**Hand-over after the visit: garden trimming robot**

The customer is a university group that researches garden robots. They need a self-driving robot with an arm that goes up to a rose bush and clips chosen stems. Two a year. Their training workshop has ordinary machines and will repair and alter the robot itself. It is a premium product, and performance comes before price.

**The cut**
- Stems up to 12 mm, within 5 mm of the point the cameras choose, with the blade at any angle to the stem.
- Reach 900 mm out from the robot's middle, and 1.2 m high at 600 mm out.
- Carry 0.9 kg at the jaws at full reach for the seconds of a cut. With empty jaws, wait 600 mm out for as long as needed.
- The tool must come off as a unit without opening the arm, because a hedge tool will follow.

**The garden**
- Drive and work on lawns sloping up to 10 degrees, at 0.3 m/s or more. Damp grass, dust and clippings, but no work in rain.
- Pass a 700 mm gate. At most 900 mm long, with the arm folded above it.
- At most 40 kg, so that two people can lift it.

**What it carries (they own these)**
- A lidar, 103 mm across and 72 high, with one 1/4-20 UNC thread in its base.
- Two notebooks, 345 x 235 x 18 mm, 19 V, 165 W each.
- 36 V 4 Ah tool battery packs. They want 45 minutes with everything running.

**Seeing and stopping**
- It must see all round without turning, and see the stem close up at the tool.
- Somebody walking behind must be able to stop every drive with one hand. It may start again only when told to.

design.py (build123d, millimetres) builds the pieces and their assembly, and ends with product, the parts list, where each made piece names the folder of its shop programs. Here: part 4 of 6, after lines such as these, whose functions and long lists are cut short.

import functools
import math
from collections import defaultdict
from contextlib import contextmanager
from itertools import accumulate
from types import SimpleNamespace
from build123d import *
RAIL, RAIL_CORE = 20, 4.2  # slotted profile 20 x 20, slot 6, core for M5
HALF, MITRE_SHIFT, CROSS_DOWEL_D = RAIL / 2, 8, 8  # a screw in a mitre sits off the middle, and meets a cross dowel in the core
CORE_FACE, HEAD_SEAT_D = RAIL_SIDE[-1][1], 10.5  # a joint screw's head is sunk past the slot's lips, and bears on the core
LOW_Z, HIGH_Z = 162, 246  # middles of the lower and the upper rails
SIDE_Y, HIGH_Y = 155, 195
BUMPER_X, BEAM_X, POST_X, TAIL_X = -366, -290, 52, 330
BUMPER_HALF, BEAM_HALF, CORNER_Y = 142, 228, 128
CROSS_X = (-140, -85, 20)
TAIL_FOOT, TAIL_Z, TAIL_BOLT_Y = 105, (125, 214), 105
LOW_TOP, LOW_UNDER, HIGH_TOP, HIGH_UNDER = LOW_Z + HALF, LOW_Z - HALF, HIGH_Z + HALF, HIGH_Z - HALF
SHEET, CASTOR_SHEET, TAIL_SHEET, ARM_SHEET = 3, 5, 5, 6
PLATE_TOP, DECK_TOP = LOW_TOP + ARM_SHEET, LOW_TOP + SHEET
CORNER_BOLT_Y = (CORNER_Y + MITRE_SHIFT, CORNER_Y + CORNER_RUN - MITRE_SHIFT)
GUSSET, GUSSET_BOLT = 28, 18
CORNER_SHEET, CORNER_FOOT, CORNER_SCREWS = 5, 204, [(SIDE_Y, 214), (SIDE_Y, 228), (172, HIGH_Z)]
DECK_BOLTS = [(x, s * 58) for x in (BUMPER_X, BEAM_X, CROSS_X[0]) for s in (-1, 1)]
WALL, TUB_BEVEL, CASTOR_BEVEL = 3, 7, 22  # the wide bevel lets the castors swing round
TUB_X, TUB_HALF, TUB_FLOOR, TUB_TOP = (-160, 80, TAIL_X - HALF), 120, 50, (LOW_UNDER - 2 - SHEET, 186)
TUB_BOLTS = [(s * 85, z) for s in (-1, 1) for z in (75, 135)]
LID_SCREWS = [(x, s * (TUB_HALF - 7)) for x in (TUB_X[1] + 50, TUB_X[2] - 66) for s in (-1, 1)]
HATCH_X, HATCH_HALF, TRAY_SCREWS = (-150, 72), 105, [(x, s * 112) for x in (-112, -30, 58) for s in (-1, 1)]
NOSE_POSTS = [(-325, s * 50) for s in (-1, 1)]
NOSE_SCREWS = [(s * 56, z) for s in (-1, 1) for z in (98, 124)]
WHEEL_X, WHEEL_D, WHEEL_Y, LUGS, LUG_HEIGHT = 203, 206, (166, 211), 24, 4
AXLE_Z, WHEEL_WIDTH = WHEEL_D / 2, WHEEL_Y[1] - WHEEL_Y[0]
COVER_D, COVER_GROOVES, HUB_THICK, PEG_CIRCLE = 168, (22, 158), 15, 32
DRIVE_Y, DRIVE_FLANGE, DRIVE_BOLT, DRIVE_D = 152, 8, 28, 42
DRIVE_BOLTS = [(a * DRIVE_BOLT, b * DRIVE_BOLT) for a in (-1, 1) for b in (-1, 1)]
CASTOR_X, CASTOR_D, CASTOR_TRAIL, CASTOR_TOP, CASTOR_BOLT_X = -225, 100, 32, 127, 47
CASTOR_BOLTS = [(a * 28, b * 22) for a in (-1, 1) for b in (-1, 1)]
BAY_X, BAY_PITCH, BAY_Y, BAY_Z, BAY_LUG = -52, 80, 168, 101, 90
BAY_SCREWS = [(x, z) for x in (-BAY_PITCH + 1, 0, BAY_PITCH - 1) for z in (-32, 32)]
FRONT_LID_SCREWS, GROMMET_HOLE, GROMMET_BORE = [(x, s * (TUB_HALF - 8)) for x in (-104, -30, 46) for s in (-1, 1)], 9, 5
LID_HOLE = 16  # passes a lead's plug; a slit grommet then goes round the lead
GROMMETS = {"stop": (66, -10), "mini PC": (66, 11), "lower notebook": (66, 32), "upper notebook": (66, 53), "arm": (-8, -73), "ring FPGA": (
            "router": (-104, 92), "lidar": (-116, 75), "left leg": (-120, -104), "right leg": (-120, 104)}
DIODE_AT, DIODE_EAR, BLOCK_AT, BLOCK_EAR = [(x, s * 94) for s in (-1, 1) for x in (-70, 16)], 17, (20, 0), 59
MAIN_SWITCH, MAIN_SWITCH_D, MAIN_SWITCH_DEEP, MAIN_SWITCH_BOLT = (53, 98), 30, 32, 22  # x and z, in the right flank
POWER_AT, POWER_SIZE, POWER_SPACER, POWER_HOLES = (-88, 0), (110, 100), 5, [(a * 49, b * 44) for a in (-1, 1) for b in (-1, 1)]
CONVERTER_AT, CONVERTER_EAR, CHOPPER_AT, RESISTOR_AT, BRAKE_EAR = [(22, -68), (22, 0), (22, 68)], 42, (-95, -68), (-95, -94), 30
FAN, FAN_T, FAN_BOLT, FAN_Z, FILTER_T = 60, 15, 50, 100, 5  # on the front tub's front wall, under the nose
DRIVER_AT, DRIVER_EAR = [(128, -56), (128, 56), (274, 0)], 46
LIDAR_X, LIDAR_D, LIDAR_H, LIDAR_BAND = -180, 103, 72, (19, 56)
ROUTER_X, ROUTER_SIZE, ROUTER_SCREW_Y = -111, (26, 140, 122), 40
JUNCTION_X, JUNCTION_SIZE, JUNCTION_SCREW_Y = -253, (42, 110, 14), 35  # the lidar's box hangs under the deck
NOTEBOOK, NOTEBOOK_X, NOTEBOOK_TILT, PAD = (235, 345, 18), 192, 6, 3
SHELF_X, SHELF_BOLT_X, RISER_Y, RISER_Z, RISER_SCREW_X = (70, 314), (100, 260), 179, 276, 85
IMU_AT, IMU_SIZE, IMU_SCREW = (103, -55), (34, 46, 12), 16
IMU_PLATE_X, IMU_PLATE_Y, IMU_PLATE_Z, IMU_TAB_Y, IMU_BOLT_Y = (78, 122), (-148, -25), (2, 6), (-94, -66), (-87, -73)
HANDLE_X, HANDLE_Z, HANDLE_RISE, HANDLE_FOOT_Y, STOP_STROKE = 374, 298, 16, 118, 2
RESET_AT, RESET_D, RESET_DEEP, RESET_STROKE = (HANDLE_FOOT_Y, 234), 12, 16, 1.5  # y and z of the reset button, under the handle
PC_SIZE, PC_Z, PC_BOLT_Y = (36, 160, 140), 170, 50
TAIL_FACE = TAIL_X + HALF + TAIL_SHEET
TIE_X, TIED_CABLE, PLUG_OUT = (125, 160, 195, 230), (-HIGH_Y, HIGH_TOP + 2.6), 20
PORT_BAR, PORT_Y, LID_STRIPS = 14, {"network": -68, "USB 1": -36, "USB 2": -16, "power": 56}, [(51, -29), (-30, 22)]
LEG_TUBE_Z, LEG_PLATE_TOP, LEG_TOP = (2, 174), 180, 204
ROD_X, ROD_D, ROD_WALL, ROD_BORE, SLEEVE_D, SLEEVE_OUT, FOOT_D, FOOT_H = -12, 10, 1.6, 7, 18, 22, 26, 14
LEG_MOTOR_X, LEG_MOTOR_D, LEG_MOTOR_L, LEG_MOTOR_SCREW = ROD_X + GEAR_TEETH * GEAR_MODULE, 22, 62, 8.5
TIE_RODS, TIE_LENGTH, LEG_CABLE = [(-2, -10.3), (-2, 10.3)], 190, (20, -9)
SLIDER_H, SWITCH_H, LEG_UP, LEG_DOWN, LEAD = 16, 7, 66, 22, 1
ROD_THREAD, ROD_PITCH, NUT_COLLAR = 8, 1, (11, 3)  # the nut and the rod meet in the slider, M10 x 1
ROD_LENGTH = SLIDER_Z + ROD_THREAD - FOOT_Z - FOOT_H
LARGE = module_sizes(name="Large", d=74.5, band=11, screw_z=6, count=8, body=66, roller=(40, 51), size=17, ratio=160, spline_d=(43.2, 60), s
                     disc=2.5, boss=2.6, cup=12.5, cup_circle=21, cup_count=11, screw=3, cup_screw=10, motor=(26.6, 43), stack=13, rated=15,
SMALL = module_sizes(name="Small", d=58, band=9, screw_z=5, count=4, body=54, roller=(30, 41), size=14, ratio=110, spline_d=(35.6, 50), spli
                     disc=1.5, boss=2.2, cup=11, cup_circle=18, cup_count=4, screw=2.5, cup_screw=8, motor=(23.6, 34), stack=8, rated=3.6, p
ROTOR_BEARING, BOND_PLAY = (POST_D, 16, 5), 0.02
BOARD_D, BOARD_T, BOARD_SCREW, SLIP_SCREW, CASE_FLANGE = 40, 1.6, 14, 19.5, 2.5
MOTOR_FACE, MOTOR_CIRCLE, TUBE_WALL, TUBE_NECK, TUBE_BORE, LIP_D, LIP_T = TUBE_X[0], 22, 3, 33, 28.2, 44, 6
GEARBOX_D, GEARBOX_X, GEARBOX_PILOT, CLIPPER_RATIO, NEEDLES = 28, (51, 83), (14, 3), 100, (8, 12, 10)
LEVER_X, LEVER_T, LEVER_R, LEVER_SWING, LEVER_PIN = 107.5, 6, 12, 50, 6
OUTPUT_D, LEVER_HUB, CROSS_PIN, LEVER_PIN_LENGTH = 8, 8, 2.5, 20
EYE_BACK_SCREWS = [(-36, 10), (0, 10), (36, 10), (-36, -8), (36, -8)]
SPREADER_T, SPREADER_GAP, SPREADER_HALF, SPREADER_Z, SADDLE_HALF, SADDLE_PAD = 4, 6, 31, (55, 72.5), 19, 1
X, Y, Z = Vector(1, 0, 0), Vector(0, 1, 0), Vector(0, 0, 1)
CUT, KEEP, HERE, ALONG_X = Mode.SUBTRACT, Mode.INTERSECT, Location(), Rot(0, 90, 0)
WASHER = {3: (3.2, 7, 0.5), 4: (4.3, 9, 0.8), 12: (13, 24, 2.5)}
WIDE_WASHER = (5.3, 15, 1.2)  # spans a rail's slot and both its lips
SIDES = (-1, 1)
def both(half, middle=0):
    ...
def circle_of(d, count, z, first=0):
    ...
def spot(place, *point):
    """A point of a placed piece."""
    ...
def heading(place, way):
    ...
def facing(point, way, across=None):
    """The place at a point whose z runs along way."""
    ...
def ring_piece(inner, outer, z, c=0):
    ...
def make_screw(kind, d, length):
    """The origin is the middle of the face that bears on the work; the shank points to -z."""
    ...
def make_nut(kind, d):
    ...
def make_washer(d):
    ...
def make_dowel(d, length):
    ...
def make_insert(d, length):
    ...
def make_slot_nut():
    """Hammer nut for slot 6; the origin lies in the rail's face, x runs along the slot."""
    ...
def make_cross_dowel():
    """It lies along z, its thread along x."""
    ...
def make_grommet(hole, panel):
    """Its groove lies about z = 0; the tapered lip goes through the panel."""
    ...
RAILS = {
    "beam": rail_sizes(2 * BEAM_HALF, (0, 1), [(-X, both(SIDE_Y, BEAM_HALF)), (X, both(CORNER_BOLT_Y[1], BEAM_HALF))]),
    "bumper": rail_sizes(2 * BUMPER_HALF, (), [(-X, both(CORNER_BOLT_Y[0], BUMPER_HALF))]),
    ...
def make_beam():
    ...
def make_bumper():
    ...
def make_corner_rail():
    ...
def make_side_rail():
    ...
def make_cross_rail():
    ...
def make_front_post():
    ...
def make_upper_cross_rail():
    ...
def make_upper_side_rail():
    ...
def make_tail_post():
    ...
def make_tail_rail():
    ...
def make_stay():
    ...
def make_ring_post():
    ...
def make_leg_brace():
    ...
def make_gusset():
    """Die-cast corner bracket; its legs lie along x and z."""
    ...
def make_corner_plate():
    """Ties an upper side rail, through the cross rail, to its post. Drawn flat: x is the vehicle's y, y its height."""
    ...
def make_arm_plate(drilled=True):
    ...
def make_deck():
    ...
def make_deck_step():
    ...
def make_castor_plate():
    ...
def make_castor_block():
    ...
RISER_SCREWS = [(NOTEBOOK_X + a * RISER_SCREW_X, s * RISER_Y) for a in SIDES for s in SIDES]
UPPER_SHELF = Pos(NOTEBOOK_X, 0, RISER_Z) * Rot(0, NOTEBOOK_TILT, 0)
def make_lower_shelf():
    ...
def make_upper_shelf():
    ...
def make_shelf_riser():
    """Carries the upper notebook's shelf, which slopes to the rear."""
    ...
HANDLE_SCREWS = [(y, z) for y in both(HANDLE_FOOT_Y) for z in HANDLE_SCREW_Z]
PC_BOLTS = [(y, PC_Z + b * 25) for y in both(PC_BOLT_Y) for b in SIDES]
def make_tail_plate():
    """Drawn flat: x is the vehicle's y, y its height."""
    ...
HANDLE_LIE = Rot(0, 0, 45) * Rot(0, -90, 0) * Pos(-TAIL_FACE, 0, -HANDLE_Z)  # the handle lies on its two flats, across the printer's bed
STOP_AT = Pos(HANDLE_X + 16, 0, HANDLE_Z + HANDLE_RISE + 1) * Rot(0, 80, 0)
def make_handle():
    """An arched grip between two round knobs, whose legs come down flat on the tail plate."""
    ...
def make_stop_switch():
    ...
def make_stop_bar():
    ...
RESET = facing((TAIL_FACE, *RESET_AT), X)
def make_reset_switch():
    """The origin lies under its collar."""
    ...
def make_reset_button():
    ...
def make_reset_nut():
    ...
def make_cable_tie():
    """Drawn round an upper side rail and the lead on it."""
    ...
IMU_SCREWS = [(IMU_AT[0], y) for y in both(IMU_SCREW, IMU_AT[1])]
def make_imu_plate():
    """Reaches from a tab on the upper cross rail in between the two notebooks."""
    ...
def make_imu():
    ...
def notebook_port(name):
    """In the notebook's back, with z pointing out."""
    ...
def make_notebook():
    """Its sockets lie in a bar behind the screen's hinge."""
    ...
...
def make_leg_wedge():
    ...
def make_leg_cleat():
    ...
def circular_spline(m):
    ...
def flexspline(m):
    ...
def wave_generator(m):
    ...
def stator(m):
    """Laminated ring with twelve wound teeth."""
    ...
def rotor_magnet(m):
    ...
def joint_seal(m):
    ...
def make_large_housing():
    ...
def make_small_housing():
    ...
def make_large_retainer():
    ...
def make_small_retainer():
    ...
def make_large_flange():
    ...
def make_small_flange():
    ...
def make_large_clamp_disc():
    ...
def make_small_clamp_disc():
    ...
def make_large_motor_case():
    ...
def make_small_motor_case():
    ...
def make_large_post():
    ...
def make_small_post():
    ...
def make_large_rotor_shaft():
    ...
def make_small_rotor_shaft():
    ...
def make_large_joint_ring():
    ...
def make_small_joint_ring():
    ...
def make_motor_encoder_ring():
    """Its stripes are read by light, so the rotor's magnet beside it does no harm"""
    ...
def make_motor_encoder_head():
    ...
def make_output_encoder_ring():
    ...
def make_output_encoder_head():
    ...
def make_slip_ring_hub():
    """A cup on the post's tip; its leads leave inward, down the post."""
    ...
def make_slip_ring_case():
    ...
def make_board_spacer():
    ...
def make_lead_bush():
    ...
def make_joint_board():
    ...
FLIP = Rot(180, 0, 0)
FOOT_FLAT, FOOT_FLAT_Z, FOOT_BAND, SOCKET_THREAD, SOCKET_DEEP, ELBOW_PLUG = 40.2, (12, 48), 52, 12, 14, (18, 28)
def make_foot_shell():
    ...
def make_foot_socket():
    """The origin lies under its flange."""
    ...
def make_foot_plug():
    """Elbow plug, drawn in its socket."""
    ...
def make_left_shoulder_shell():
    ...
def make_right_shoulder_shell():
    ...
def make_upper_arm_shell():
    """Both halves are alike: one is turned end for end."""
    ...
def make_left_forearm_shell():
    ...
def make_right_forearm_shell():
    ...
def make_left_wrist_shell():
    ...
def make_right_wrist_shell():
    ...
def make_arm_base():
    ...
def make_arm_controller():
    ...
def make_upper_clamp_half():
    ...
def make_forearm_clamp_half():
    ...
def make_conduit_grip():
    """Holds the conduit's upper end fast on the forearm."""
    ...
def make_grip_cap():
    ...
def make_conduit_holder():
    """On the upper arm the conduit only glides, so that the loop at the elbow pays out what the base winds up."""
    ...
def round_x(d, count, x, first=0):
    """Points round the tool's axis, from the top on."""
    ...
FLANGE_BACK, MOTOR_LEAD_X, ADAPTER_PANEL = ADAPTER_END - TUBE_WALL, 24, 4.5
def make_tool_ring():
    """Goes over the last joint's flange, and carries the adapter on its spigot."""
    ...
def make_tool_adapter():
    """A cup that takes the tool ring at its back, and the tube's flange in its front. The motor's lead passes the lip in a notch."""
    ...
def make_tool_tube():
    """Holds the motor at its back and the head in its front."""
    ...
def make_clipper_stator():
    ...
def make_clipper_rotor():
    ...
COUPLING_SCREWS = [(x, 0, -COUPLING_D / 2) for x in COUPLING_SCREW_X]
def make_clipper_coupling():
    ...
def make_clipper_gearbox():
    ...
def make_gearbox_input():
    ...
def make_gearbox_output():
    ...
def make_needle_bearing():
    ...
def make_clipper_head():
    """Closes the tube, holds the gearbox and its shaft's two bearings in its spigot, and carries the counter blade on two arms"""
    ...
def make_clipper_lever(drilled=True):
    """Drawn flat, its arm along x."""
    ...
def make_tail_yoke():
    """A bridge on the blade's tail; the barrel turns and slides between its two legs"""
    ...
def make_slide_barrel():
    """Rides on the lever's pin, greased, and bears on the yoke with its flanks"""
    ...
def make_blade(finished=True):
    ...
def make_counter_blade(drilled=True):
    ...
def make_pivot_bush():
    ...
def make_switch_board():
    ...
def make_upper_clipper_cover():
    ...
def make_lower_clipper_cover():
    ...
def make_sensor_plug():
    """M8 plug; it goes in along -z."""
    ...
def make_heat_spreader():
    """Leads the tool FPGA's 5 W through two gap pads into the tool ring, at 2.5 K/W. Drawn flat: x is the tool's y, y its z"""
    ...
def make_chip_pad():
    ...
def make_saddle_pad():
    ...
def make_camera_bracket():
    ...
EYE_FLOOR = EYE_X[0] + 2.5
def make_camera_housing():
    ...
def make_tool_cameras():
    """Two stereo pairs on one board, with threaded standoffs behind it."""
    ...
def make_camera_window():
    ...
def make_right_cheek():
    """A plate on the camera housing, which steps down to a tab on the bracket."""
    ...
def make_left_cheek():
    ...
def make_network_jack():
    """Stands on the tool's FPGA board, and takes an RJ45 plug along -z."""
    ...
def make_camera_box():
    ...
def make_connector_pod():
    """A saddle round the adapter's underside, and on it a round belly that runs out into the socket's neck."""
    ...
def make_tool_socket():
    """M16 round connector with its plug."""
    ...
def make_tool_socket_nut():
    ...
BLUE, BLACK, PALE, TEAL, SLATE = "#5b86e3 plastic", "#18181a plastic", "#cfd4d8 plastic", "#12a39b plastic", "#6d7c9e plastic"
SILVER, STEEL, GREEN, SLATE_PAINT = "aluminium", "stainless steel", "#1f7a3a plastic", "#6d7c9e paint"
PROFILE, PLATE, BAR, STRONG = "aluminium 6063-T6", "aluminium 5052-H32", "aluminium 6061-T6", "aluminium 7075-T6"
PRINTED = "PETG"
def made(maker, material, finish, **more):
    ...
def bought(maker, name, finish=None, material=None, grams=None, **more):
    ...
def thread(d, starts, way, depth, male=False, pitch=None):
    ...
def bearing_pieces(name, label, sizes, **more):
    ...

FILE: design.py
def module_pieces(m, housing, retainer, flange, disc, case, post, rotor, ring):
    gear, motor = f"strain wave reducer set size {m.size}, {m.ratio}:1", f"frameless BLDC motor {m.motor[1]} x {m.stack}, 24 V, {m.rated / m.ratio / 0.65:.2f} N m, with three Hall sensors and a thermistor"
    of = lambda maker: functools.partial(maker, m)
    pieces = {
        "housing": made(housing, STRONG, SILVER), "bearing retainer": made(retainer, STRONG, SILVER), "output flange": made(flange, STRONG, SILVER),
        "clamp disc": made(disc, "stainless spring steel 301", STEEL), "motor case": made(case, STRONG, SILVER), "centre post": made(post, STRONG, SILVER),
        "rotor shaft": made(rotor, "stainless steel 303", STEEL), "joint ring": made(ring, PRINTED, PALE, flexible=True),
        "circular spline": bought(of(circular_spline), gear, "steel", "steel"), "flexspline": bought(of(flexspline), gear, "steel", "steel"),
        "wave generator": bought(of(wave_generator), gear, "steel", "steel"),
        "stator": bought(of(stator), motor, "copper", "steel"), "rotor magnet": bought(of(rotor_magnet), motor, "nickel", "steel"),
        "seal": bought(of(joint_seal), f"ORING {m.roller[0] + 3}x1.5", "black rubber", "rubber NBR"),
        **bearing_pieces("roller bearing", "sealed crossed roller bearing {} x {} x 5".format(*m.roller), (*m.roller, 5), finish="steel", material="steel")}
    return {f"{m.name} {name}": piece for name, piece in pieces.items()}


GEARMOTOR = "BLDC motor 24 V 30 W with Hall sensors, planetary gearhead 100:1 and sealed shaft"
CASTOR, CASTOR_WHEEL, LIDAR = "swivel castor, black, plate 72 x 60, for a 100 mm wheel", "castor wheel 100 x 30, black, roller bearing", "lidar VLP-16, 12 V 8 W"
BATTERY, STOP = "lithium-ion tool battery 36 V 4 Ah with protection circuit, thermistor and release button", "snap-in stop switch with bar, latching, two positive-opening contacts, 60 V 2 A"
RESET_SWITCH = "sealed push button M12 x 0.75 with nut, momentary changeover, 60 V 1 A"
LEG_MOTOR, LEAD_SCREW = "DC motor 22 mm with gearhead, 24 V 6 W, 600 rpm, 0.09 N m", "lead screw set Tr6x1, end turned, with a bronze screw-in nut M10 x 1"
CLIP_MOTOR, CLIP_GEAR = "flat BLDC motor 43 mm, 24 V 50 W, with Hall sensors", f"planetary gearbox 28 mm, {CLIPPER_RATIO}:1, 4.5 N m, 6.2 peak, long hardened 8 mm shaft, cross-drilled"
MOTOR_ENCODER, OUTPUT_ENCODER, SLIP_RING = "reflective optical ring encoder 23 mm, incremental", "magnetic ring encoder 25 mm, absolute", "slip ring for an 8 mm shaft end, 4 ways, 24 V 6 A"
GROMMET, ISOLATOR = "{} grommet for a {} mm hole, {} mm panel, cables 3 to 5", "battery isolator switch, sealed, 48 V 50 A"
TOOL_FPGA = "FPGA stereo module, 5 W, with RJ45 jack and Power over Ethernet input (802.3af)"
FOOT_POLES, GAP_PAD = {"supply": "2 poles, 15 A", "USB": "4 poles and screen"}, "self-adhesive thermal gap pad, 6 W/mK, {} thick, cut to size"
TOOL_SOCKET, MICROSWITCH = "round connector M16, 8 poles, 5 A, with plug and nut", "microswitch 12.8 x 5.8 with leaf, 30 V 2 A"

PIECES = {
    "Beam": made(make_beam, PROFILE, SILVER), "Bumper": made(make_bumper, PROFILE, SILVER), "Corner rail": made(make_corner_rail, PROFILE, SILVER),
    "Side rail": made(make_side_rail, PROFILE, SILVER), "Cross rail": made(make_cross_rail, PROFILE, SILVER), "Front post": made(make_front_post, PROFILE, SILVER),
    "Upper cross rail": made(make_upper_cross_rail, PROFILE, SILVER), "Upper side rail": made(make_upper_side_rail, PROFILE, SILVER),
    "Tail post": made(make_tail_post, PROFILE, SILVER), "Tail rail": made(make_tail_rail, PROFILE, SILVER), "Stay": made(make_stay, PROFILE, SILVER),
    "Ring post": made(make_ring_post, PROFILE, SILVER), "Leg brace": made(make_leg_brace, PROFILE, SILVER),
    "Slot nut": bought(make_slot_nut, "hammer nut M4 for slot 6", "zinc steel", "steel", threads=thread(4, [(0, 0, -0.6)], -Z, 4.4)),
    "Cross dowel": bought(make_cross_dowel, "cross dowel M5, 8 x 20", "zinc steel", "steel", threads=thread(5, [(-CROSS_DOWEL_D / 2, 0, 0)], X, CROSS_DOWEL_D)),
    "Corner plate": made(make_corner_plate, PLATE, SILVER), "Gusset": bought(make_gusset, "corner bracket 20 x 28 for slot 6", SILVER, "aluminium"),
    "Arm plate": made(make_arm_plate, PLATE, SILVER), "Deck": made(make_deck, PLATE, "white paint"), "Deck step": made(make_deck_step, PLATE, "white paint"),
    "Castor plate": made(make_castor_plate, PLATE, SILVER),
    "Lower shelf": made(make_lower_shelf, PLATE, "black paint"), "Upper shelf": made(make_upper_shelf, PLATE, "black paint"), "Tail plate": made(make_tail_plate, PLATE, "black paint"),
    "Castor block": made(make_castor_block, PRINTED, SLATE), "Shelf riser": made(make_shelf_riser, PRINTED, BLACK), "Handle": made(make_handle, PRINTED, TEAL),
    "Stop switch": bought(make_stop_switch, STOP, BLACK, "plastic", 18), "Stop bar": bought(make_stop_bar, STOP, "#d8321e plastic", "plastic", 9),
    "Reset switch": bought(make_reset_switch, RESET_SWITCH, BLACK, "plastic", 5, threads=thread(RESET_D, [(0, 0, 0)], -Z, 12, True, 0.75)), "Reset button": bought(make_reset_button, RESET_SWITCH, BLUE, "plastic", 1),
    "Reset nut": bought(make_reset_nut, RESET_SWITCH, "nickel", "brass", 2, threads=thread(RESET_D, [(0, 0, -TAIL_SHEET)], -Z, 3, False, 0.75)),
    "Cable tie": bought(make_cable_tie, "cable tie 3.6 x 140", "#e6dfae plastic", "PA6", flexible=True),
    "IMU plate": made(make_imu_plate, PRINTED, "#3f96e8 plastic"), "IMU": bought(make_imu, "inertial measurement unit, USB", "#c8362c paint", "aluminium", 35, threads=thread(3, [(0, y, 0) for y in both(IMU_SCREW)], Z, 6)),
    "Notebook": bought(make_notebook, "notebook 14 inch, 19 V 165 W", "#333a45 paint", "aluminium", 1900),
    "Notebook pad": bought(make_notebook_pad, "self-adhesive hook-and-loop strip 25 x 180", BLACK, "plastic", 8),
    "Mini PC": bought(make_mini_pc, "fanless mini PC, 12 V 25 W", "black paint", "aluminium", 950, threads=thread(4, [(0, y, z - PC_Z) for y, z in PC_BOLTS], X, 8)),
    "Router": bought(make_router, "Ethernet router, 6 ports, one with Power over Ethernet (802.3af), 12 V 14 W", "white plastic", "plastic", 380, threads=thread(3, [(0, y, 0) for y in both(ROUTER_SCREW_Y)], Z, 8)),
    "Yellow plug": bought(make_network_plug, "RJ45 plug with boot, yellow", "#f2d021 plastic", "plastic", 4),
    "Red plug": bought(make_network_plug, "RJ45 plug with boot, red", "#e2402e plastic", "plastic", 4),
    "Blue plug": bought(make_network_plug, "RJ45 plug with boot, blue", "#2aa4e8 plastic", "plastic", 4),
    "White plug": bought(make_network_plug, "RJ45 plug with boot, white", "white plastic", "plastic", 4),
    "USB plug": bought(make_usb_plug, "USB-A plug with boot", BLACK, "plastic", 4),
    "Black power plug": bought(make_power_plug, "barrel plug 5.5 x 2.5, 19 V 9 A, black", BLACK, "plastic", 5),
    "White power plug": bought(make_power_plug, "barrel plug 5.5 x 2.5, 19 V 9 A, white", "white plastic", "plastic", 5),
    "Lid strip": bought(make_lid_strip, "self-adhesive loop strip 25 x 200, white", "white plastic", "plastic", 4),
    "Lidar junction box": bought(make_lidar_junction, "lidar interface box, 12 V", "white plastic", "plastic", 120, threads=thread(3, [(0, y, 0) for y in both(JUNCTION_SCREW_Y)], Z, 8)),
    "Lidar": bought(make_lidar, LIDAR, SILVER, "aluminium", 780, threads=thread(6.35, [(0, 0, 0)], Z, 9, pitch=1.27)),
    "Lidar window": bought(make_lidar_window, LIDAR, "#0b3d45 plastic", "plastic", 50),
    "Lidar screw": bought(functools.partial(make_screw, "UNC", 6.35, 9.5), "button head screw 1/4-20 UNC x 3/8", STEEL, "steel", threads=thread(6.35, [(0, 0, 0)], -Z, 9.5, True, 1.27)),
    "Lidar cap": made(make_lidar_cap, BAR, SILVER), "Prism pin": made(make_prism_pin, "stainless steel 303", STEEL),
    "Camera ring": made(make_camera_ring, PRINTED, BLUE), "FPGA box": made(make_fpga_box, PRINTED, BLUE),
    "Stereo camera": bought(make_stereo_camera, "stereo camera module 752 x 480, baseline 30, 5 V", BLACK, "plastic", 16),
    "FPGA board": bought(make_fpga_board, "FPGA stereo module, 12 V 5 W", GREEN, "FR4", 28),
    "Front tub": made(make_front_tub, PRINTED, "#2a55c0 plastic"), "Rear tub": made(make_rear_tub, PRINTED, "#2a55c0 plastic"), "Tub lid": made(make_tub_lid, PRINTED, BLACK),
    "Nose": made(make_nose, PRINTED, "#3f86e8 plastic"), "Nose window": made(make_nose_window, PRINTED, BLACK), "Battery holder": made(make_battery_holder, PRINTED, BLACK),
    "Battery contact": bought(make_battery_contact, "contact block for 36 V tool batteries, 20 A", BLACK, "plastic", 8),
    "Battery": bought(make_battery, BATTERY, BLACK, "plastic", 1240), "Battery bumper": bought(make_battery_bumper, BATTERY, "#f0301e plastic", "plastic", 60),
    "Tray": made(make_tray, PLATE, SILVER), "Power board": made(make_power_board, "FR4", GREEN),
    "Power board spacer": bought(functools.partial(ring_piece, 3.2, 6, (0, POWER_SPACER)), "nylon spacer 3.2 x 6 x 5", "white plastic", "plastic"),
    "Ideal diode": bought(make_ideal_diode, "ideal diode module 60 V with a 20 A fuse", "black paint", "aluminium", 18),
    "Front lid": made(make_front_lid, PLATE, SILVER), "Lid grommet": bought(functools.partial(make_grommet, LID_HOLE, SHEET), GROMMET.format("slit", LID_HOLE, SHEET), "black rubber", "rubber EPDM"),
    "Adapter grommet": bought(functools.partial(make_grommet, GROMMET_HOLE, ADAPTER_PANEL), GROMMET.format("membrane", GROMMET_HOLE, ADAPTER_PANEL), "black rubber", "rubber EPDM"),
    "Distribution block": bought(make_distribution_block, "distribution block with keyed plugs, 10 rails, 60 V 32 A", "#8a8f94 plastic", "plastic", 90),
    "Main switch": bought(make_main_switch, ISOLATOR, BLACK, "plastic", 70), "Main switch knob": bought(make_main_switch_knob, ISOLATOR, "#d8321e plastic", "plastic", 8),
    "Fan": bought(make_fan, "axial fan 60 x 60 x 15, 12 V 2 W, 30 m3/h free, IP55", BLACK, "plastic", 35), "Fan filter": bought(make_fan_filter, "fan guard 60 x 60 with a washable mesh", BLACK, "plastic", 10),
    "Brake chopper": bought(make_brake_chopper, "brake chopper with its resistor, 27 V 5 A, 25 W on a heat sink", "black paint", "aluminium", 60),
    "Brake resistor": bought(make_brake_resistor, "aluminium-clad resistor 4.7 ohm 50 W", "gold", "aluminium", 30),
    "Drive converter": bought(make_converter, "DC/DC converter 36 V to 24 V 10 A", SILVER, "aluminium", 300),
    "Notebook converter": bought(make_converter, "DC/DC converter 36 V to 19 V 18 A", SILVER, "aluminium", 300),
    "Sensor converter": bought(make_converter, "DC/DC converter 36 V to 12 V 8 A", SILVER, "aluminium", 260),
    "Wheel driver": bought(make_motor_driver, "BLDC controller, 2 channels, 24 V 5 A, USB", "black paint", "aluminium", 170),
    "Leg driver": bought(make_motor_driver, "DC motor controller, 4 channels with limit inputs, 24 V 2 A, USB", "black paint", "aluminium", 150),
    "Clipper driver": bought(make_motor_driver, "positioning controller 24 V 5 A with digital inputs, USB", "black paint", "aluminium", 170),
    "Drive housing": made(make_drive_housing, PRINTED, "#3f7be8 plastic"), "Drive wheel": made(make_drive_wheel, PRINTED, "#1d1c1a plastic"), "Wheel cover": made(make_wheel_cover, PRINTED, "#a4abad plastic"),
    "Wheel gearmotor": bought(make_wheel_gearmotor, GEARMOTOR, "steel", "steel", 720),
    "Wheel shaft": bought(make_wheel_shaft, GEARMOTOR, "steel", "steel", 130, threads=thread(12, [(0, 0, WHEEL_Y[0] - DRIVE_Y + 33)], -Z, 23, True)),
    **{f"Washer M{d}": bought(functools.partial(make_washer, d), f"ISO7089 M{d}") for d in WASHER},
    "Wide washer M5": bought(functools.partial(ring_piece, *WIDE_WASHER[:2], (0, WIDE_WASHER[2])), "wide washer ISO 7093 for M5, 5.3 x 15 x 1.2", STEEL, "steel"),
    "Castor mount": bought(make_castor_mount, CASTOR, "black paint", "steel", 150), "Castor fork": bought(make_castor_fork, CASTOR, "black paint", "steel", 210),
    "Castor wheel": bought(make_castor_rim, CASTOR_WHEEL, BLACK, "plastic", 70), "Castor tyre": bought(make_castor_tyre, CASTOR_WHEEL, "black rubber", "rubber", 95),
    "Leg tube": made(make_leg_tube, PROFILE, "#e4e6e6 paint"), "Leg end block": made(make_leg_end_block, PRINTED, PALE), "Leg sleeve": made(make_leg_sleeve, BAR, SILVER),
    "Leg rod": made(make_leg_rod, "stainless steel 304", STEEL, threads=thread(ROD_D, [(0, 0, ROD_LENGTH)], -Z, ROD_THREAD, True, ROD_PITCH)), "Leg foot": made(make_leg_foot, "stainless steel 303", STEEL),
    "Leg slider": made(make_leg_slider, "phosphor bronze", "bronze", threads=thread(ROD_D, [(0, 0, 0)], Z, SLIDER_H, False, ROD_PITCH)),
    "Leg plate": made(make_leg_plate, BAR, "#a2a6aa paint"), "Leg cap": made(make_leg_cap, BAR, "#a2a6aa paint", threads=thread(3, [(*p, LEG_PLATE_TOP) for p in TIE_RODS], Z, 7.8)), "Leg gear": made(make_leg_gear, "brass C360", "brass"),
    "Lead screw": bought(make_lead_screw, LEAD_SCREW, STEEL, "steel"), "Lead nut": bought(make_lead_nut, LEAD_SCREW, "bronze", "bronze", threads=thread(ROD_D, [(0, 0, SLIDER_H)], -Z, SLIDER_H - ROD_THREAD, True, ROD_PITCH)),
    "Leg motor": bought(make_leg_motor, LEG_MOTOR, "steel", "steel", 105, threads=thread(2, [(0, y, 0) for y in both(LEG_MOTOR_SCREW)], -Z, 5)),
    "Leg motor shaft": bought(make_leg_motor_shaft, LEG_MOTOR, "steel", "steel", 4),
    "Limit switch": bought(make_limit_switch, MICROSWITCH, BLACK, "plastic", 1), "Limit switch leaf": bought(make_switch_leaf, MICROSWITCH, STEEL, "spring steel", flexible=True),
    "Leg gland": bought(make_leg_gland, "cable gland M6 for 3 mm cable", "nickel", "brass", threads=thread(6, [(0, 0, 0)], -Z, 5, True)),
    "Leg cable bush": bought(functools.partial(ring_piece, 3.2, 4.4, (LEG_UNDER - 1, LEG_TOP - 5)), "cable bush 3.2 x 4.4, cut from sleeving", BLACK, "PVC"),
    **bearing_pieces("Leg bearing", "BEARING 624", LEG_BEARING),
    "Left outrigger": made(make_left_outrigger, BAR, SILVER), "Right outrigger": made(make_right_outrigger, BAR, SILVER),
    "Left brace foot": made(make_left_brace_foot, BAR, SLATE_PAINT), "Right brace foot": made(make_right_brace_foot, BAR, SLATE_PAINT),
    "Left brace head": made(make_left_brace_head, BAR, SILVER), "Right brace head": made(make_right_brace_head, BAR, SILVER),
    "Leg wedge": made(make_leg_wedge, BAR, SILVER), "Leg cleat": made(make_leg_cleat, BAR, SLATE_PAINT),
    **module_pieces(LARGE, make_large_housing, make_large_retainer, make_large_flange, make_large_clamp_disc, make_large_motor_case, make_large_post, make_large_rotor_shaft, make_large_joint_ring),
    **module_pieces(SMALL, make_small_housing, make_small_retainer, make_small_flange, make_small_clamp_disc, make_small_motor_case, make_small_post, make_small_rotor_shaft, make_small_joint_ring),
    **bearing_pieces("Rotor bearing", "BEARING 688", ROTOR_BEARING),
    "Motor encoder ring": bought(make_motor_encoder_ring, MOTOR_ENCODER, SILVER, "aluminium", 1), "Motor encoder head": bought(make_motor_encoder_head, MOTOR_ENCODER, GREEN, "FR4", 1),
    "Output encoder ring": bought(make_output_encoder_ring, OUTPUT_ENCODER, "blackened steel", "steel", 3), "Output encoder head": bought(make_output_encoder_head, OUTPUT_ENCODER, GREEN, "FR4", 2),
    "Slip ring hub": bought(make_slip_ring_hub, SLIP_RING, "gold", "plastic", 3), "Slip ring case": bought(make_slip_ring_case, SLIP_RING, BLACK, "plastic", 8),
    "Lead bush": bought(make_lead_bush, "cable bush 3 x 4, cut from sleeving", BLACK, "PVC"),
    "Board spacer": bought(make_board_spacer, "nylon spacer 2.2 x 4 x 2", "white plastic", "plastic"), "Joint board": made(make_joint_board, "FR4", GREEN),
    "Arm base": made(make_arm_base, BAR, SILVER), "Foot shell": made(make_foot_shell, BAR, "black paint"), "Upper arm shell": made(make_upper_arm_shell, BAR, "black paint"),
    "Left shoulder shell": made(make_left_shoulder_shell, BAR, "black paint"), "Right shoulder shell": made(make_right_shoulder_shell, BAR, "black paint"),
    "Left forearm shell": made(make_left_forearm_shell, BAR, "black paint"), "Right forearm shell": made(make_right_forearm_shell, BAR, "black paint"),
    "Left wrist shell": made(make_left_wrist_shell, BAR, "black paint"), "Right wrist shell": made(make_right_wrist_shell, BAR, "black paint"),
    "Arm controller": bought(make_arm_controller, "embedded motion controller, USB to RS-485, 24 V 6 A", "black paint", "aluminium", 110, threads=thread(3, circle_of(24, 2, 2), Z, 8)),
    **{f"Arm {name} socket": bought(make_foot_socket, f"push-pull socket size 1B, M12 x 1, {poles}, with a plugged lead", "nickel", "brass", 9, threads=thread(SOCKET_THREAD, [(0, 0, 0)], -Z, 9, True, 1))
       for name, poles in FOOT_POLES.items()},
    **{f"Arm {name} plug": bought(make_foot_plug, f"push-pull elbow plug size 1B, keyed, {poles}", "nickel", "brass", 22) for name, poles in FOOT_POLES.items()},
    "Upper clamp half": made(make_upper_clamp_half, PRINTED, "#4f97ee plastic"), "Forearm clamp half": made(make_forearm_clamp_half, PRINTED, "#4f97ee plastic"),
    "Conduit holder": made(make_conduit_holder, PRINTED, BLACK), "Conduit anchor": made(make_conduit_anchor, PRINTED, BLACK),
    "Tool adapter": made(make_tool_adapter, BAR, SILVER), "Tool tube": made(make_tool_tube, BAR, SILVER), "Clipper head": made(make_clipper_head, STRONG, SILVER),
    "Clipper lever": made(make_clipper_lever, "tool steel O1", "blackened steel"), "Pivot bush": made(make_pivot_bush, "stainless steel 303", STEEL),
    "Lever pin": bought(functools.partial(make_dowel, LEVER_PIN, LEVER_PIN_LENGTH), "hardened dowel ISO 8734 6 x 20", "steel", "steel"), "Tail yoke": made(make_tail_yoke, "stainless steel 303", STEEL),
    "Blade": made(make_blade, "tool steel O1", "blackened steel"), "Counter blade": made(make_counter_blade, "tool steel O1", "blackened steel"),
    "Clipper stator": bought(make_clipper_stator, CLIP_MOTOR, "steel", "steel", 65, threads=thread(3, round_x(MOTOR_CIRCLE, 3, MOTOR_FACE), -X, 6)),
    "Clipper rotor": bought(make_clipper_rotor, CLIP_MOTOR, "steel", "steel", 45),
    "Clipper coupling": bought(make_clipper_coupling, "beam coupling 13 x 19, bores 4, for set screws", SILVER, "aluminium", 6, threads=thread(3, COUPLING_SCREWS, Z, 4.5)),
    "Needle bearing": bought(make_needle_bearing, "drawn cup needle bearing HK0810, 8 x 12 x 10", "steel", "steel", 3),
    "Clipper gearbox": bought(make_clipper_gearbox, CLIP_GEAR, "steel", "steel", 95, threads=thread(3, round_x(MOTOR_CIRCLE, 4, GEARBOX_X[1]), -X, 7)),
    "Gearbox input": bought(make_gearbox_input, CLIP_GEAR, "steel", "steel", 15), "Gearbox output": bought(make_gearbox_output, CLIP_GEAR, "steel", "steel", 25),
    "Lever magnet": bought(functools.partial(ring_piece, 0, 4, (0, 2), 0.15), "MAGNET 4x2"), "Switch board": made(make_switch_board, "FR4", GREEN),
    "Upper clipper cover": made(make_upper_clipper_cover, PRINTED, BLUE), "Lower clipper cover": made(make_lower_clipper_cover, PRINTED, BLUE),
    "Sensor plug": bought(make_sensor_plug, "M8 plug and socket, 4 poles", BLACK, "plastic", 7),
    "Camera bracket": made(make_camera_bracket, PRINTED, BLUE), "Camera housing": made(make_camera_housing, PRINTED, BLUE), "Camera box": made(make_camera_box, PRINTED, "#5268d2 plastic"),
    "Right cheek": made(make_right_cheek, PRINTED, BLACK), "Left cheek": made(make_left_cheek, PRINTED, BLACK), "Camera window": made(make_camera_window, "acrylic", "clear"),
    "Tool cameras": bought(make_tool_cameras, "camera module, two stereo pairs 752 x 480, 5 V", BLACK, "plastic", 34, threads=thread(2.5, [(EYE_FLOOR, *p) for p in EYE_BACK_SCREWS], X, 5)),
    "Tool FPGA board": bought(make_fpga_board, TOOL_FPGA, GREEN, "FR4", 30), "Network jack": bought(make_network_jack, TOOL_FPGA, "#2aa4e8 plastic", "plastic", 4),
    "Connector pod": made(make_connector_pod, PRINTED, BLACK),
    "Tool ring": made(make_tool_ring, BAR, SILVER), "Slide barrel": made(make_slide_barrel, "phosphor bronze", "bronze"), "Heat spreader": made(make_heat_spreader, PLATE, SILVER),
    "Anchor cap": made(make_anchor_cap, PRINTED, BLACK), "Conduit grip": made(make_conduit_grip, PRINTED, BLACK), "Grip cap": made(make_grip_cap, PRINTED, BLACK),
    "Ring window": made(make_ring_window, "acrylic", "clear"),
    "Heat bridge": made(make_heat_bridge, BAR, SILVER), "Bridge pad": bought(make_bridge_pad, GAP_PAD.format(2), "#8a8f94 rubber", "silicone", 3),
    "Chip pad": bought(make_chip_pad, GAP_PAD.format(0.75), "#8a8f94 rubber", "silicone", 1), "Saddle pad": bought(make_saddle_pad, GAP_PAD.format(1.5), "#8a8f94 rubber", "silicone", 1),
    "Spreader spacer": bought(functools.partial(ring_piece, 2.4, 4, (0, SPREADER_GAP)), f"nylon spacer 2.4 x 4 x {SPREADER_GAP}", "white plastic", "plastic"),
    "Tool socket": bought(make_tool_socket, TOOL_SOCKET, "#4a4a4c paint", "zinc", 48, threads=thread(16, [(0, 0, 0)], -Z, 9, True, 1.5)),
    "Tool socket nut": bought(make_tool_socket_nut, TOOL_SOCKET, "nickel", "brass", 4, threads=thread(16, [(0, 0, -3)], -Z, 4, False, 1.5)),
}
STANDARD = {"ISO4762": "Cap screw", "ISO7380": "Button screw", "ISO10642": "Sunk screw", "ISO4026": "Set screw", "ROD": "Tie rod", "TAPPING": "Tapping screw", "PT": "Sunk tapping screw",
            "ISO4032": "Nut", "ISO10511": "Lock nut", "INSERT": "Insert", "ISO2338": "Dowel"}
# These are of class 10.9 or 12.9, the others of A2. Screws in metal that have no lock nut go in with medium threadlocker.
HIGH_TENSILE = ("ISO4762 M3x10", "ISO4762 M3x12", "ISO4762 M2.5x8", "ISO4762 M2.5x12", "ISO10642 M2x5")


def standard(kind, d, length=0):
    """Lists a standard part among the pieces, and gives its name."""
    size = ("" if kind in ("TAPPING", "PT", "ISO2338") else "M") + f"{d}" + (f"x{length}" if length else "")
    maker = {"INSERT": make_insert, "ISO2338": make_dowel}.get(kind, functools.partial(make_screw, kind))
    maker = functools.partial(maker, d, length) if length else functools.partial(make_nut, kind, d)
    if kind == "PT":
        piece = bought(maker, f"countersunk screw for plastics {size}", STEEL, "steel", threads=thread(d, [(0, 0, -0.45 * d)], -Z, length - 0.45 * d, True, -1.3))
    else:
        piece = bought(maker, f"{kind} {size}", None if kind == "INSERT" else "blackened steel" if f"{kind} {size}" in HIGH_TENSILE else STEEL)
    PIECES.setdefault(f"{STANDARD[kind]} {size}", piece)
    return f"{STANDARD[kind]} {size}"


# ---------------------------------------------------------------- assembly
def listed(vector, digits=4):
    return [round(v, digits) + 0.0 for v in vector]


def exactly(vector):
    """For the axes of a linkage, which closes only if they are true to each other."""
    return listed(vector, 12)

class Bench:
    """Takes the copies in the order in which they are fitted, and keeps their places, bodies, joins and joints."""

    def __init__(self):
        self.places, self.bodies = defaultdict(list), defaultdict(list, vehicle=[])
        self.steps, self.joins, self.joints, self.loops, self.couples, self.drives, self.bends = [], [], [], [], [], [], []
        self.frame, self.body = HERE, "vehicle"

    @contextmanager
    def on(self, frame, body=None):
        before = self.frame, self.body
        self.frame, self.body = frame, body or self.body
        yield
        self.frame, self.body = before

    @contextmanager
    def group(self, name, way, travel):
        """What is fitted inside is built aside, and then comes from way."""
        outer, self.steps, way = self.steps, [], listed(heading(self.frame, way))
        yield
        outer += [{"group": name, "steps": self.steps}, {"put": ["@" + name], "from": way, "travel": travel}]
        self.steps = outer

    def copy(self, piece, place=HERE, body=None):
        self.places[piece].append(self.frame * place)
        name = f"{piece}-{len(self.places[piece])}"
        self.bodies[body or self.body].append(name)
        return name

    def fit(self, names, way, travel, **more):
        self.steps.append({"put": names, "from": listed(heading(self.frame, way)), "travel": travel, **more} if self.steps else {"put": names})
        return names

    def put(self, piece, place=HERE, way=Z, travel=60, body=None, **joins):
        """One copy, which comes from way; joins such as press=other tie it to what is there."""
        name = self.fit([self.copy(piece, place, body)], way, travel)[0]
        self.joins += [[name, other, how] for how, other in joins.items()]
        return name

    def put_all(self, piece, places, way, travel):
        return self.fit([self.copy(piece, place) for place in places], way, travel)

    def screws(self, kind, d, length, points, way):
        """Screws whose heads bear at the points, and that go in along way."""
        return self.put_all(standard(kind, d, length), [facing(p, -Vector(way)) for p in points], -Vector(way), length + 2)

    def nuts(self, d, points, way, kind="ISO4032", travel=None):
        return self.put_all(standard(kind, d), [facing(p, way) for p in points], way, travel or 3 * d)

    def washers(self, d, points):
        """Washers that lie on the points; gives the places of their tops."""
        self.put_all(f"Washer M{d}", [Pos(*p) for p in points], Z, 5)
        return [(x, y, z + WASHER[d][2]) for x, y, z in points]

    def inserts(self, d, length, points, way, host):
        self.joins += [[name, host, "press"] for name in self.screws("INSERT", d, length, points, way)]

    def slot_nuts(self, points, out, along):
        for p in points:
            turn_in = {"at": listed(spot(self.frame, *p)), "axis": listed(heading(self.frame, out)), "angle": 90}
            self.fit([self.copy("Slot nut", facing(p, out, along))], out, 8, turn=turn_in)

    def bearing(self, piece, place, way, inner_body=None, outer_body=None):
        return self.fit([self.copy(f"{piece} inner ring", place, inner_body), self.copy(f"{piece} outer ring", place, outer_body)], way, 30)

    def join(self, how, *pairs):
        self.joins += [[*pair, how] for pair in pairs]

    def joint(self, name, on, moves, place, kind="hinge", **more):
        """A joint about, or along, the z of a place."""
        place = self.frame * place
        self.joints.append(dict(name=name, type=kind, on=on, moves=moves, at=exactly(place.position), axis=exactly(heading(place, Z)), **more))

    def copies(self, piece):
        shape = PIECES[piece][0]()
        return [place * shape for place in self.places[piece]]


def fit_chassis(b):
    rear = b.put("Rear tub")
    for s in SIDES:
        b.inserts(4, 8, [(WHEEL_X + x, s * TUB_HALF, AXLE_Z + z) for x, z in DRIVE_BOLTS], -s * Y, rear)
    b.inserts(5, 10, [(TUB_X[2], y, TAIL_Z[0]) for y in both(TAIL_BOLT_Y)], -X, rear)
    front = b.put("Front tub", way=-X)
    b.inserts(4, 8, [(*p, TUB_FLOOR) for p in TRAY_SCREWS], Z, front)
    b.screws("ISO7380", 5, 16, [(TUB_X[1] + WALL, *p) for p in TUB_BOLTS], -X)
    b.nuts(5, [(TUB_X[1] - WALL, *p) for p in TUB_BOLTS], -X, "ISO10511")
    with b.on(FAN_AT):
        b.put("Fan filter", way=-Z, travel=20)
        b.put("Fan", Pos(0, 0, WALL), travel=20)
        b.screws("ISO7380", 4, 30, [(*p, -FILTER_T) for p in FAN_BOLTS], Z)
        b.nuts(4, [(*p, WALL + FAN_T) for p in FAN_BOLTS], Z, "ISO10511")
    with b.group("nose", -X, 40):
        b.put("Nose")
        b.put("Nose window", way=-X)
        b.screws("TAPPING", 2.9, 9.5, WINDOW_SCREWS, -X)
    b.screws("TAPPING", 3.5, 13, [(TUB_X[0] + WALL, *p) for p in NOSE_SCREWS], -X)
    for s in SIDES:
        with b.on(Pos(BAY_X, s * TUB_HALF, BAY_Z) * Rot(0, 0, 90 - 90 * s)):
            with b.group(f"battery holder {s:+}", Y, 40):
                holder = b.put("Battery holder")
                b.put_all("Battery contact", [Pos(x, 0, 0) for x in both(BAY_PITCH / 2)], -Y, 10)
            b.screws("TAPPING", 3.5, 13, [(x, -WALL, z) for x, z in BAY_SCREWS], Y)
            for x in both(BAY_PITCH / 2):
                pack, _ = b.fit([b.copy(piece, Pos(x, 0, 0)) for piece in ("Battery", "Battery bumper")], Y, 60)
                b.join("snap", (pack, holder))
    for piece, at in zip(("Wheel driver", "Leg driver", "Clipper driver"), DRIVER_AT):
        b.put(piece, Pos(*at, BOSS_TOP) * Rot(0, 0, 90), travel=140)
    b.screws("TAPPING", 2.9, 9.5, [(*p, BOSS_TOP + 2) for p in DRIVER_SCREWS], -Z)
    for s, name in zip(SIDES, ("left wheel", "right wheel")):
        axle = lambda y: facing((WHEEL_X, s * y, AXLE_Z), s * Y, -s * X)
        b.put("Drive housing", axle(TUB_HALF), s * Y)
        drive = b.fit([b.copy("Wheel gearmotor", axle(DRIVE_Y)), b.copy("Wheel shaft", axle(DRIVE_Y), name)], s * Y, 130)
        b.screws("ISO7380", 4, 45, [spot(axle(DRIVE_Y), *p, 6) for p in DRIVE_BOLTS], -s * Y)
        with b.on(axle(WHEEL_Y[0]), name):
            wheel = b.put("Drive wheel")
            b.nuts(12, b.washers(12, [(0, 0, HUB_THICK)]), Z, "ISO10511")
            b.put("Wheel cover", snap=wheel)
        b.joint(name, "vehicle", name, facing((WHEEL_X, s * WHEEL_Y[0], AXLE_Z), -Y))
        b.drives.append(dict(joint=name, by=drive, rated=5, peak=8, speed=230))  # 35 kg on a 10 degree lawn ask 4.5 N m of each wheel
    b.put("Tub lid")
    b.screws("TAPPING", 3.5, 13, [(*p, TUB_TOP[1] + WALL) for p in LID_SCREWS], -Z)


def fit_grommets(b, piece, places, way, host):
    b.join("snap", *[(name, host) for name in b.put_all(piece, places, way, 8)])


def fit_front_lid(b):
    """The main switch, and the lid with what hangs under it."""
    with b.on(MAIN_SWITCH_AT):
        switch = b.fit([b.copy("Main switch"), b.copy("Main switch knob", body="main switch")], Z, 40)
        b.screws("ISO7380", 4, 16, [(x, 0, 4) for x in both(MAIN_SWITCH_BOLT)], -Z)
        b.nuts(4, [(x, 0, -WALL) for x in both(MAIN_SWITCH_BOLT)], -Z, "ISO10511", 2 * MAIN_SWITCH_DEEP)
        b.joint("main switch", "vehicle", "main switch", HERE, range=[0, 90], holds_by=switch)
    with b.on(Pos(0, 0, TUB_TOP[0])):
        with b.group("front lid", Z, 70):
            fit_grommets(b, "Lid grommet", [Pos(*p, SHEET / 2) for p in GROMMETS.values()], Z, b.put("Front lid"))
            b.put_all("Ideal diode", [Pos(*p) * FLIP for p in DIODE_AT], -Z, 20)
            b.put("Distribution block", Pos(*BLOCK_AT) * Rot(0, 0, 90) * FLIP, -Z)
            b.screws("ISO4762", 3, 5, [(*p, -2) for p in UNDER_LID_SCREWS], Z)
        b.screws("TAPPING", 3.5, 9.5, [(*p, SHEET) for p in FRONT_LID_SCREWS], -Z)


def fit_tray(b):
    with b.on(Pos(0, 0, TUB_FLOOR)):
        with b.group("tray", -Z, 45):
            b.put("Tray", Pos(0, 0, -SHEET))
            b.put_all("Power board spacer", [Pos(*p) for p in POWER_SCREWS], Z, 10)
            b.put("Power board", Pos(*POWER_AT, POWER_SPACER))
            b.screws("ISO4762", 3, 10, b.washers(3, [(*p, POWER_SPACER + BOARD_T) for p in POWER_SCREWS]), -Z)
            for piece, at in zip(("Drive converter", "Notebook converter", "Sensor converter"), CONVERTER_AT):
                b.put(piece, Pos(*at))
            b.put("Brake chopper", Pos(*CHOPPER_AT))
            b.put("Brake resistor", Pos(*RESISTOR_AT))
            b.screws("ISO4762", 3, 5, [(*p, 2) for p in CONVERTER_SCREWS + BRAKE_SCREWS], -Z)
        b.screws("ISO7380", 4, 10, [(*p, -SHEET) for p in TRAY_SCREWS], Z)


def fit_mitred(b, piece, sizes, places):
    b.put_all(piece, places, Z, 30)
    for at in places:
        b.put_all("Cross dowel", [at * dowel for dowel in sizes.dowels], heading(at, Y), RAIL + 2)


def rail_bolts(b, middles, way, length=25):
    """Screws that cross a rail at points of its axis, their heads on its core."""
    b.put_all(standard("ISO7380", 5, length), [facing(Vector(p) - way * CORE_FACE, -way) for p in middles], -way, length + HALF)


def fit_frame(b):
    """Each joint screw is tightened to 4 kN, which its head puts on 47 mm2 of the core (85 MPa), and which keeps the joint shut to 27 N m.

    On its legs the frame sags with 16 N m a side at the front posts. The arm's 32 N m are shared by the four ends of two cross rails, and by the stays.
    """
    bolts = functools.partial(rail_bolts, b)
    b.put("Beam", facing((BEAM_X, -BEAM_HALF, LOW_Z), Y, X))
    b.put_all("Side rail", [facing((BEAM_X + HALF, s * SIDE_Y, LOW_Z), X, s * Y) for s in SIDES], X, 30)
    bolts([(BEAM_X, y, LOW_Z) for y in both(SIDE_Y)], X)
    fit_mitred(b, "Corner rail", RAILS["corner_rail"], [facing((BUMPER_X + HALF, s * CORNER_Y, LOW_Z), (1, s, 0), (-1, s, 0)) for s in SIDES])
    bolts([(BEAM_X, y, LOW_Z) for y in both(CORNER_BOLT_Y[1])], -X, 30)
    b.put("Bumper", facing((BUMPER_X, -BUMPER_HALF, LOW_Z), Y, X), -X)
    bolts([(BUMPER_X, y, LOW_Z) for y in both(CORNER_BOLT_Y[0])], X, 30)
    b.put_all("Cross rail", [facing((x, HALF - SIDE_Y, LOW_Z), Y, X) for x in CROSS_X], Z, 30)
    for s in SIDES:
        bolts([(x, s * SIDE_Y, LOW_Z) for x in CROSS_X], -s * Y)
    b.put_all("Front post", [Pos(POST_X, y, LOW_TOP) for y in both(SIDE_Y)], Z, 30)
    bolts([(POST_X, y, LOW_Z) for y in both(SIDE_Y)], Z)
    b.put("Upper cross rail", facing((POST_X, -HALF - HIGH_Y, HIGH_Z), Y, X))
    bolts([(POST_X, y, HIGH_Z) for y in both(SIDE_Y)], -Z)
    for s in SIDES:
        face, screws = POST_X - HALF, [(s * y, z) for y, z in CORNER_SCREWS]
        b.put("Upper side rail", facing((POST_X + HALF, s * HIGH_Y, HIGH_Z), X, Y), X)
        b.slot_nuts([(face, *p) for p in screws[:2]], -X, Z)
        b.slot_nuts([(face, *screws[2])], -X, Y)
        b.put("Corner plate", facing((face - CORNER_SHEET / 2, 0, 0), s * X, s * Y), -X)
        b.screws("ISO7380", 5, 35, [(face - CORNER_SHEET, s * HIGH_Y, HIGH_Z)], X)
        b.screws("ISO7380", 4, 10, [(face - CORNER_SHEET, *p) for p in screws], X)
    b.put_all("Tail post", [facing((TAIL_X, s * HIGH_Y, TAIL_FOOT), Z, s * X) for s in SIDES], X, 30)
    bolts([(TAIL_X, y, HIGH_Z) for y in both(HIGH_Y)], -Z)
    b.put_all("Tail rail", [facing((TAIL_X, HALF - HIGH_Y, z), Y, X) for z in TAIL_Z], X, 30)
    for s in SIDES:
        bolts([(TAIL_X, s * HIGH_Y, z) for z in TAIL_Z], -s * Y)
        for corner in (Pos(POST_X - HALF, s * SIDE_Y, LOW_TOP) * Rot(0, 0, 180), Pos(TAIL_X - HALF, s * HIGH_Y, HIGH_UNDER) * Rot(0, 180, 0)):
            with b.on(corner):
                b.slot_nuts([(GUSSET_BOLT, 0, 0)], Z, X)
                b.slot_nuts([(0, 0, GUSSET_BOLT)], X, Z)
                b.put("Gusset", way=X, travel=40)
                b.screws("ISO7380", 4, 8, [(GUSSET_BOLT, 0, 3)], -Z)
                b.screws("ISO7380", 4, 8, [(3, 0, GUSSET_BOLT)], -X)
    b.slot_nuts([(BAY_X + x, y, LOW_UNDER) for x in both(BAY_LUG) for y in both(SIDE_Y)], -Z, X)
    shelf_bolts = [(x, y) for x in SHELF_BOLT_X for y in both(HIGH_Y)]
    b.slot_nuts([(*p, HIGH_UNDER) for p in shelf_bolts], -Z, X)
    with b.group("lower shelf", -Z, 80):
        b.put("Lower shelf", Pos(0, 0, HIGH_UNDER - SHEET))
        b.put_all("Shelf riser", [Pos(0, y, 0) for y in both(RISER_Y)], Z, 20)
        b.screws("TAPPING", 3.5, 13, [(*p, HIGH_UNDER - SHEET) for p in RISER_SCREWS], Z)
    b.screws("ISO7380", 4, 8, [(*p, HIGH_UNDER - SHEET) for p in shelf_bolts], Z)


def fit_castor(b, side, name):
    top, axle = CASTOR_TOP + CASTOR_SHEET, facing((CASTOR_TRAIL, 0, CASTOR_D / 2), -Y)
    with b.on(Pos(CASTOR_X, side * SIDE_Y, 0)):
        b.slot_nuts([(x, 0, LOW_UNDER) for x in both(CASTOR_BOLT_X)], -Z, X)
        b.put("Castor block", Pos(0, 0, top), side * Y)
        with b.group(name, -Z, 20):
            b.put("Castor plate", Pos(0, 0, CASTOR_TOP))
            b.fit([b.copy("Castor mount"), b.copy("Castor fork", body=name)], -Z, 20)
            b.screws("ISO7380", 5, 12, [(*p, top) for p in CASTOR_BOLTS], -Z)
            for p in CASTOR_BOLTS:
                b.fit([b.copy(standard("ISO4032", 5), facing((*p, CASTOR_TOP - 2.5), -Z))], -Z, 5)
        b.screws("ISO7380", 4, 30, [(x, 0, CASTOR_TOP) for x in both(CASTOR_BOLT_X)], Z)
        b.fit([b.copy(piece, axle, f"{name} wheel") for piece in ("Castor wheel", "Castor tyre")], -X, 120)
        with b.on(b.frame, name):
            b.screws("ISO4762", 6, 50, [(CASTOR_TRAIL, side * 20.5, CASTOR_D / 2)], -side * Y)
            b.nuts(6, [(CASTOR_TRAIL, -side * 20.5, CASTOR_D / 2)], -side * Y, "ISO10511")
        b.joint(name, "vehicle", name, Pos(0, 0, CASTOR_TOP))
        b.joint(f"{name} wheel", name, f"{name} wheel", axle)


ROUTER_AT, PC_AT = Pos(ROUTER_X, 0, DECK_TOP), Pos(TAIL_FACE, 0, PC_Z)
LOWER_NOTEBOOK, UPPER_NOTEBOOK = Pos(NOTEBOOK_X, 0, HIGH_UNDER + PAD), UPPER_SHELF * Pos(0, 0, SHEET + PAD)


def fit_plug(b, piece, place, host):
    b.put(piece, place, heading(place, Z), 11, press=host)


def fit_deck(b):
    b.slot_nuts([(*p, LOW_TOP) for p in DECK_BOLTS], Z, Y)
    with b.group("deck", Z, 60):
        b.put("Deck", Pos(0, 0, LOW_TOP))
        b.fit([b.copy(piece, Pos(LIDAR_X, 0, DECK_TOP)) for piece in ("Lidar", "Lidar window")], Z, 20)
        b.put("Lidar screw", facing((LIDAR_X, 0, LOW_TOP), -Z), -Z, 12)
        with b.on(Pos(LIDAR_X, 0, DECK_TOP + LIDAR_H)):
            with b.group("lidar cap", Z, 20):
                b.put("Lidar cap")
                b.put("Prism pin", Pos(0, 0, 4))
                b.screws("ISO10642", 4, 10, [(0, 0, 0)], Z)
            for p in circle_of(LIDAR_D + 8, 3, -3.5, 60):
                b.screws("ISO4026", 3, 4, [p], -Vector(*p[:2]).normalized())
        router = b.put("Router", ROUTER_AT)
        for name, colour in (("lower notebook", "Yellow"), ("mini PC", "Red"), ("upper notebook", "White"), ("lidar", "White"), ("tool", "Blue")):
            fit_plug(b, f"{colour} plug", ROUTER_AT * router_port(name), router)
        b.screws("ISO7380", 3, 8, [(ROUTER_X, y, LOW_TOP) for y in both(ROUTER_SCREW_Y)], Z)
        b.put("Deck step", Pos(JUNCTION_X, 0, DECK_TOP))
        b.put("Lidar junction box", Pos(JUNCTION_X, 0, LOW_TOP) * FLIP, -Z)
        b.screws("ISO7380", 3, 12, [(JUNCTION_X, y, DECK_TOP + SHEET) for y in both(JUNCTION_SCREW_Y)], -Z)
    b.screws("ISO7380", 4, 8, [(*p, DECK_TOP) for p in DECK_BOLTS], -Z)
    b.screws("TAPPING", 3.5, 13, [(*p, DECK_TOP) for p in NOSE_POSTS], -Z)


def fit_tail(b):
    back = TAIL_X + HALF
    with b.group("tail", X, 40):
        b.put("Tail plate", facing((back, 0, 0), X, Y))
        fit_plug(b, "Red plug", PC_AT * PC_PORT, b.put("Mini PC", PC_AT, X))
        b.screws("ISO7380", 4, 12, [(back, *p) for p in PC_BOLTS], X)
        handle = b.put("Handle", HANDLE_LIE.inverse(), X)
        b.screws("TAPPING", 3.5, 16, [(back, *p) for p in HANDLE_SCREWS], X)
        stop = b.fit([b.copy("Stop switch", STOP_AT), b.copy("Stop bar", STOP_AT, "stop bar")], heading(STOP_AT, Z), 25)
        b.join("snap", (stop[0], handle))
        b.joint("stop bar", "vehicle", "stop bar", STOP_AT, "slide", range=[-STOP_STROKE, 0], holds_by=stop)
        reset = b.fit([b.copy("Reset switch", RESET), b.copy("Reset button", RESET, "reset button")], X, 20)
        b.put("Reset nut", RESET, -X, 15)
        b.joint("reset button", "vehicle", "reset button", RESET, "slide", range=[-RESET_STROKE, 0], holds_by=reset)
    b.screws("ISO7380", 5, 35, [(TAIL_FACE, y, TAIL_Z[0]) for y in both(TAIL_BOLT_Y)], -X)
    b.screws("ISO7380", 5, 35, [(TAIL_FACE, y, TAIL_Z[1]) for y in both(TAIL_BOLT_Y)], -X)
    b.put_all("Wide washer M5", [facing((TAIL_X - HALF, y, TAIL_Z[1]), -X) for y in both(TAIL_BOLT_Y)], -X, 15)
    b.nuts(5, [(TAIL_X - HALF - WIDE_WASHER[2], y, TAIL_Z[1]) for y in both(TAIL_BOLT_Y)], -X, "ISO10511")


def fit_notebook(b, place, shelf, way, travel, plugs):
    with b.on(place):  # each strip is a glued hook half and a glued loop half, which part when the notebook is lifted
        pads = [b.put("Notebook pad", Pos(0, y, -PAD), travel=15, glue=shelf) for y in both(60)]
        notebook = b.put("Notebook", HERE, way, travel)
        b.join("glue", *[(pad, notebook) for pad in pads])
        for name, piece in plugs.items():
            fit_plug(b, piece, notebook_port(name), notebook)
    return notebook


def fit_computers(b):
    fit_notebook(b, LOWER_NOTEBOOK, "Lower shelf-1", Z, 70, {"network": "Yellow plug", "USB 1": "USB plug", "USB 2": "USB plug", "power": "Black power plug"})
    with b.on(Pos(0, 0, HIGH_TOP)):
        b.slot_nuts([(POST_X, y, 0) for y in IMU_BOLT_Y], Z, Y)
        with b.group("IMU", Z, 30):
            b.put("IMU plate")
            b.put("IMU", Pos(*IMU_AT, IMU_PLATE_Z[1]))
            b.screws("ISO10642", 3, 8, [(*p, IMU_PLATE_Z[0]) for p in IMU_SCREWS], Z)
        b.screws("ISO7380", 4, 12, b.washers(4, [(POST_X, y, IMU_PLATE_Z[1]) for y in IMU_BOLT_Y]), -Z)
    with b.on(UPPER_SHELF):
        shelf = b.put("Upper shelf", way=-Y, travel=400)
        b.screws("TAPPING", 3.5, 13, [(x, y, SHEET) for x in both(RISER_SCREW_X) for y in both(RISER_Y)], -Z)
    upper = fit_notebook(b, UPPER_NOTEBOOK, shelf, -Y, 400, {"network": "White plug", "USB 1": "USB plug", "power": "White power plug"})
    for p in LID_STRIPS:
        b.put("Lid strip", UPPER_NOTEBOOK * Pos(*p, NOTEBOOK[2]), travel=10, glue=upper)
    for x in TIE_X:
        tie = b.copy("Cable tie", Pos(x, -HIGH_Y, HIGH_Z))
        b.steps.append({"put": [tie], "in_place": "tied"})
        b.join("tie", (tie, "Upper side rail-1"))


def fit_switch(b, place, seat):
    switch, leaf = b.fit([b.copy(piece, place) for piece in ("Limit switch", "Limit switch leaf")], heading(place, Z), 60)
    b.join("glue", (switch, seat))
    return leaf
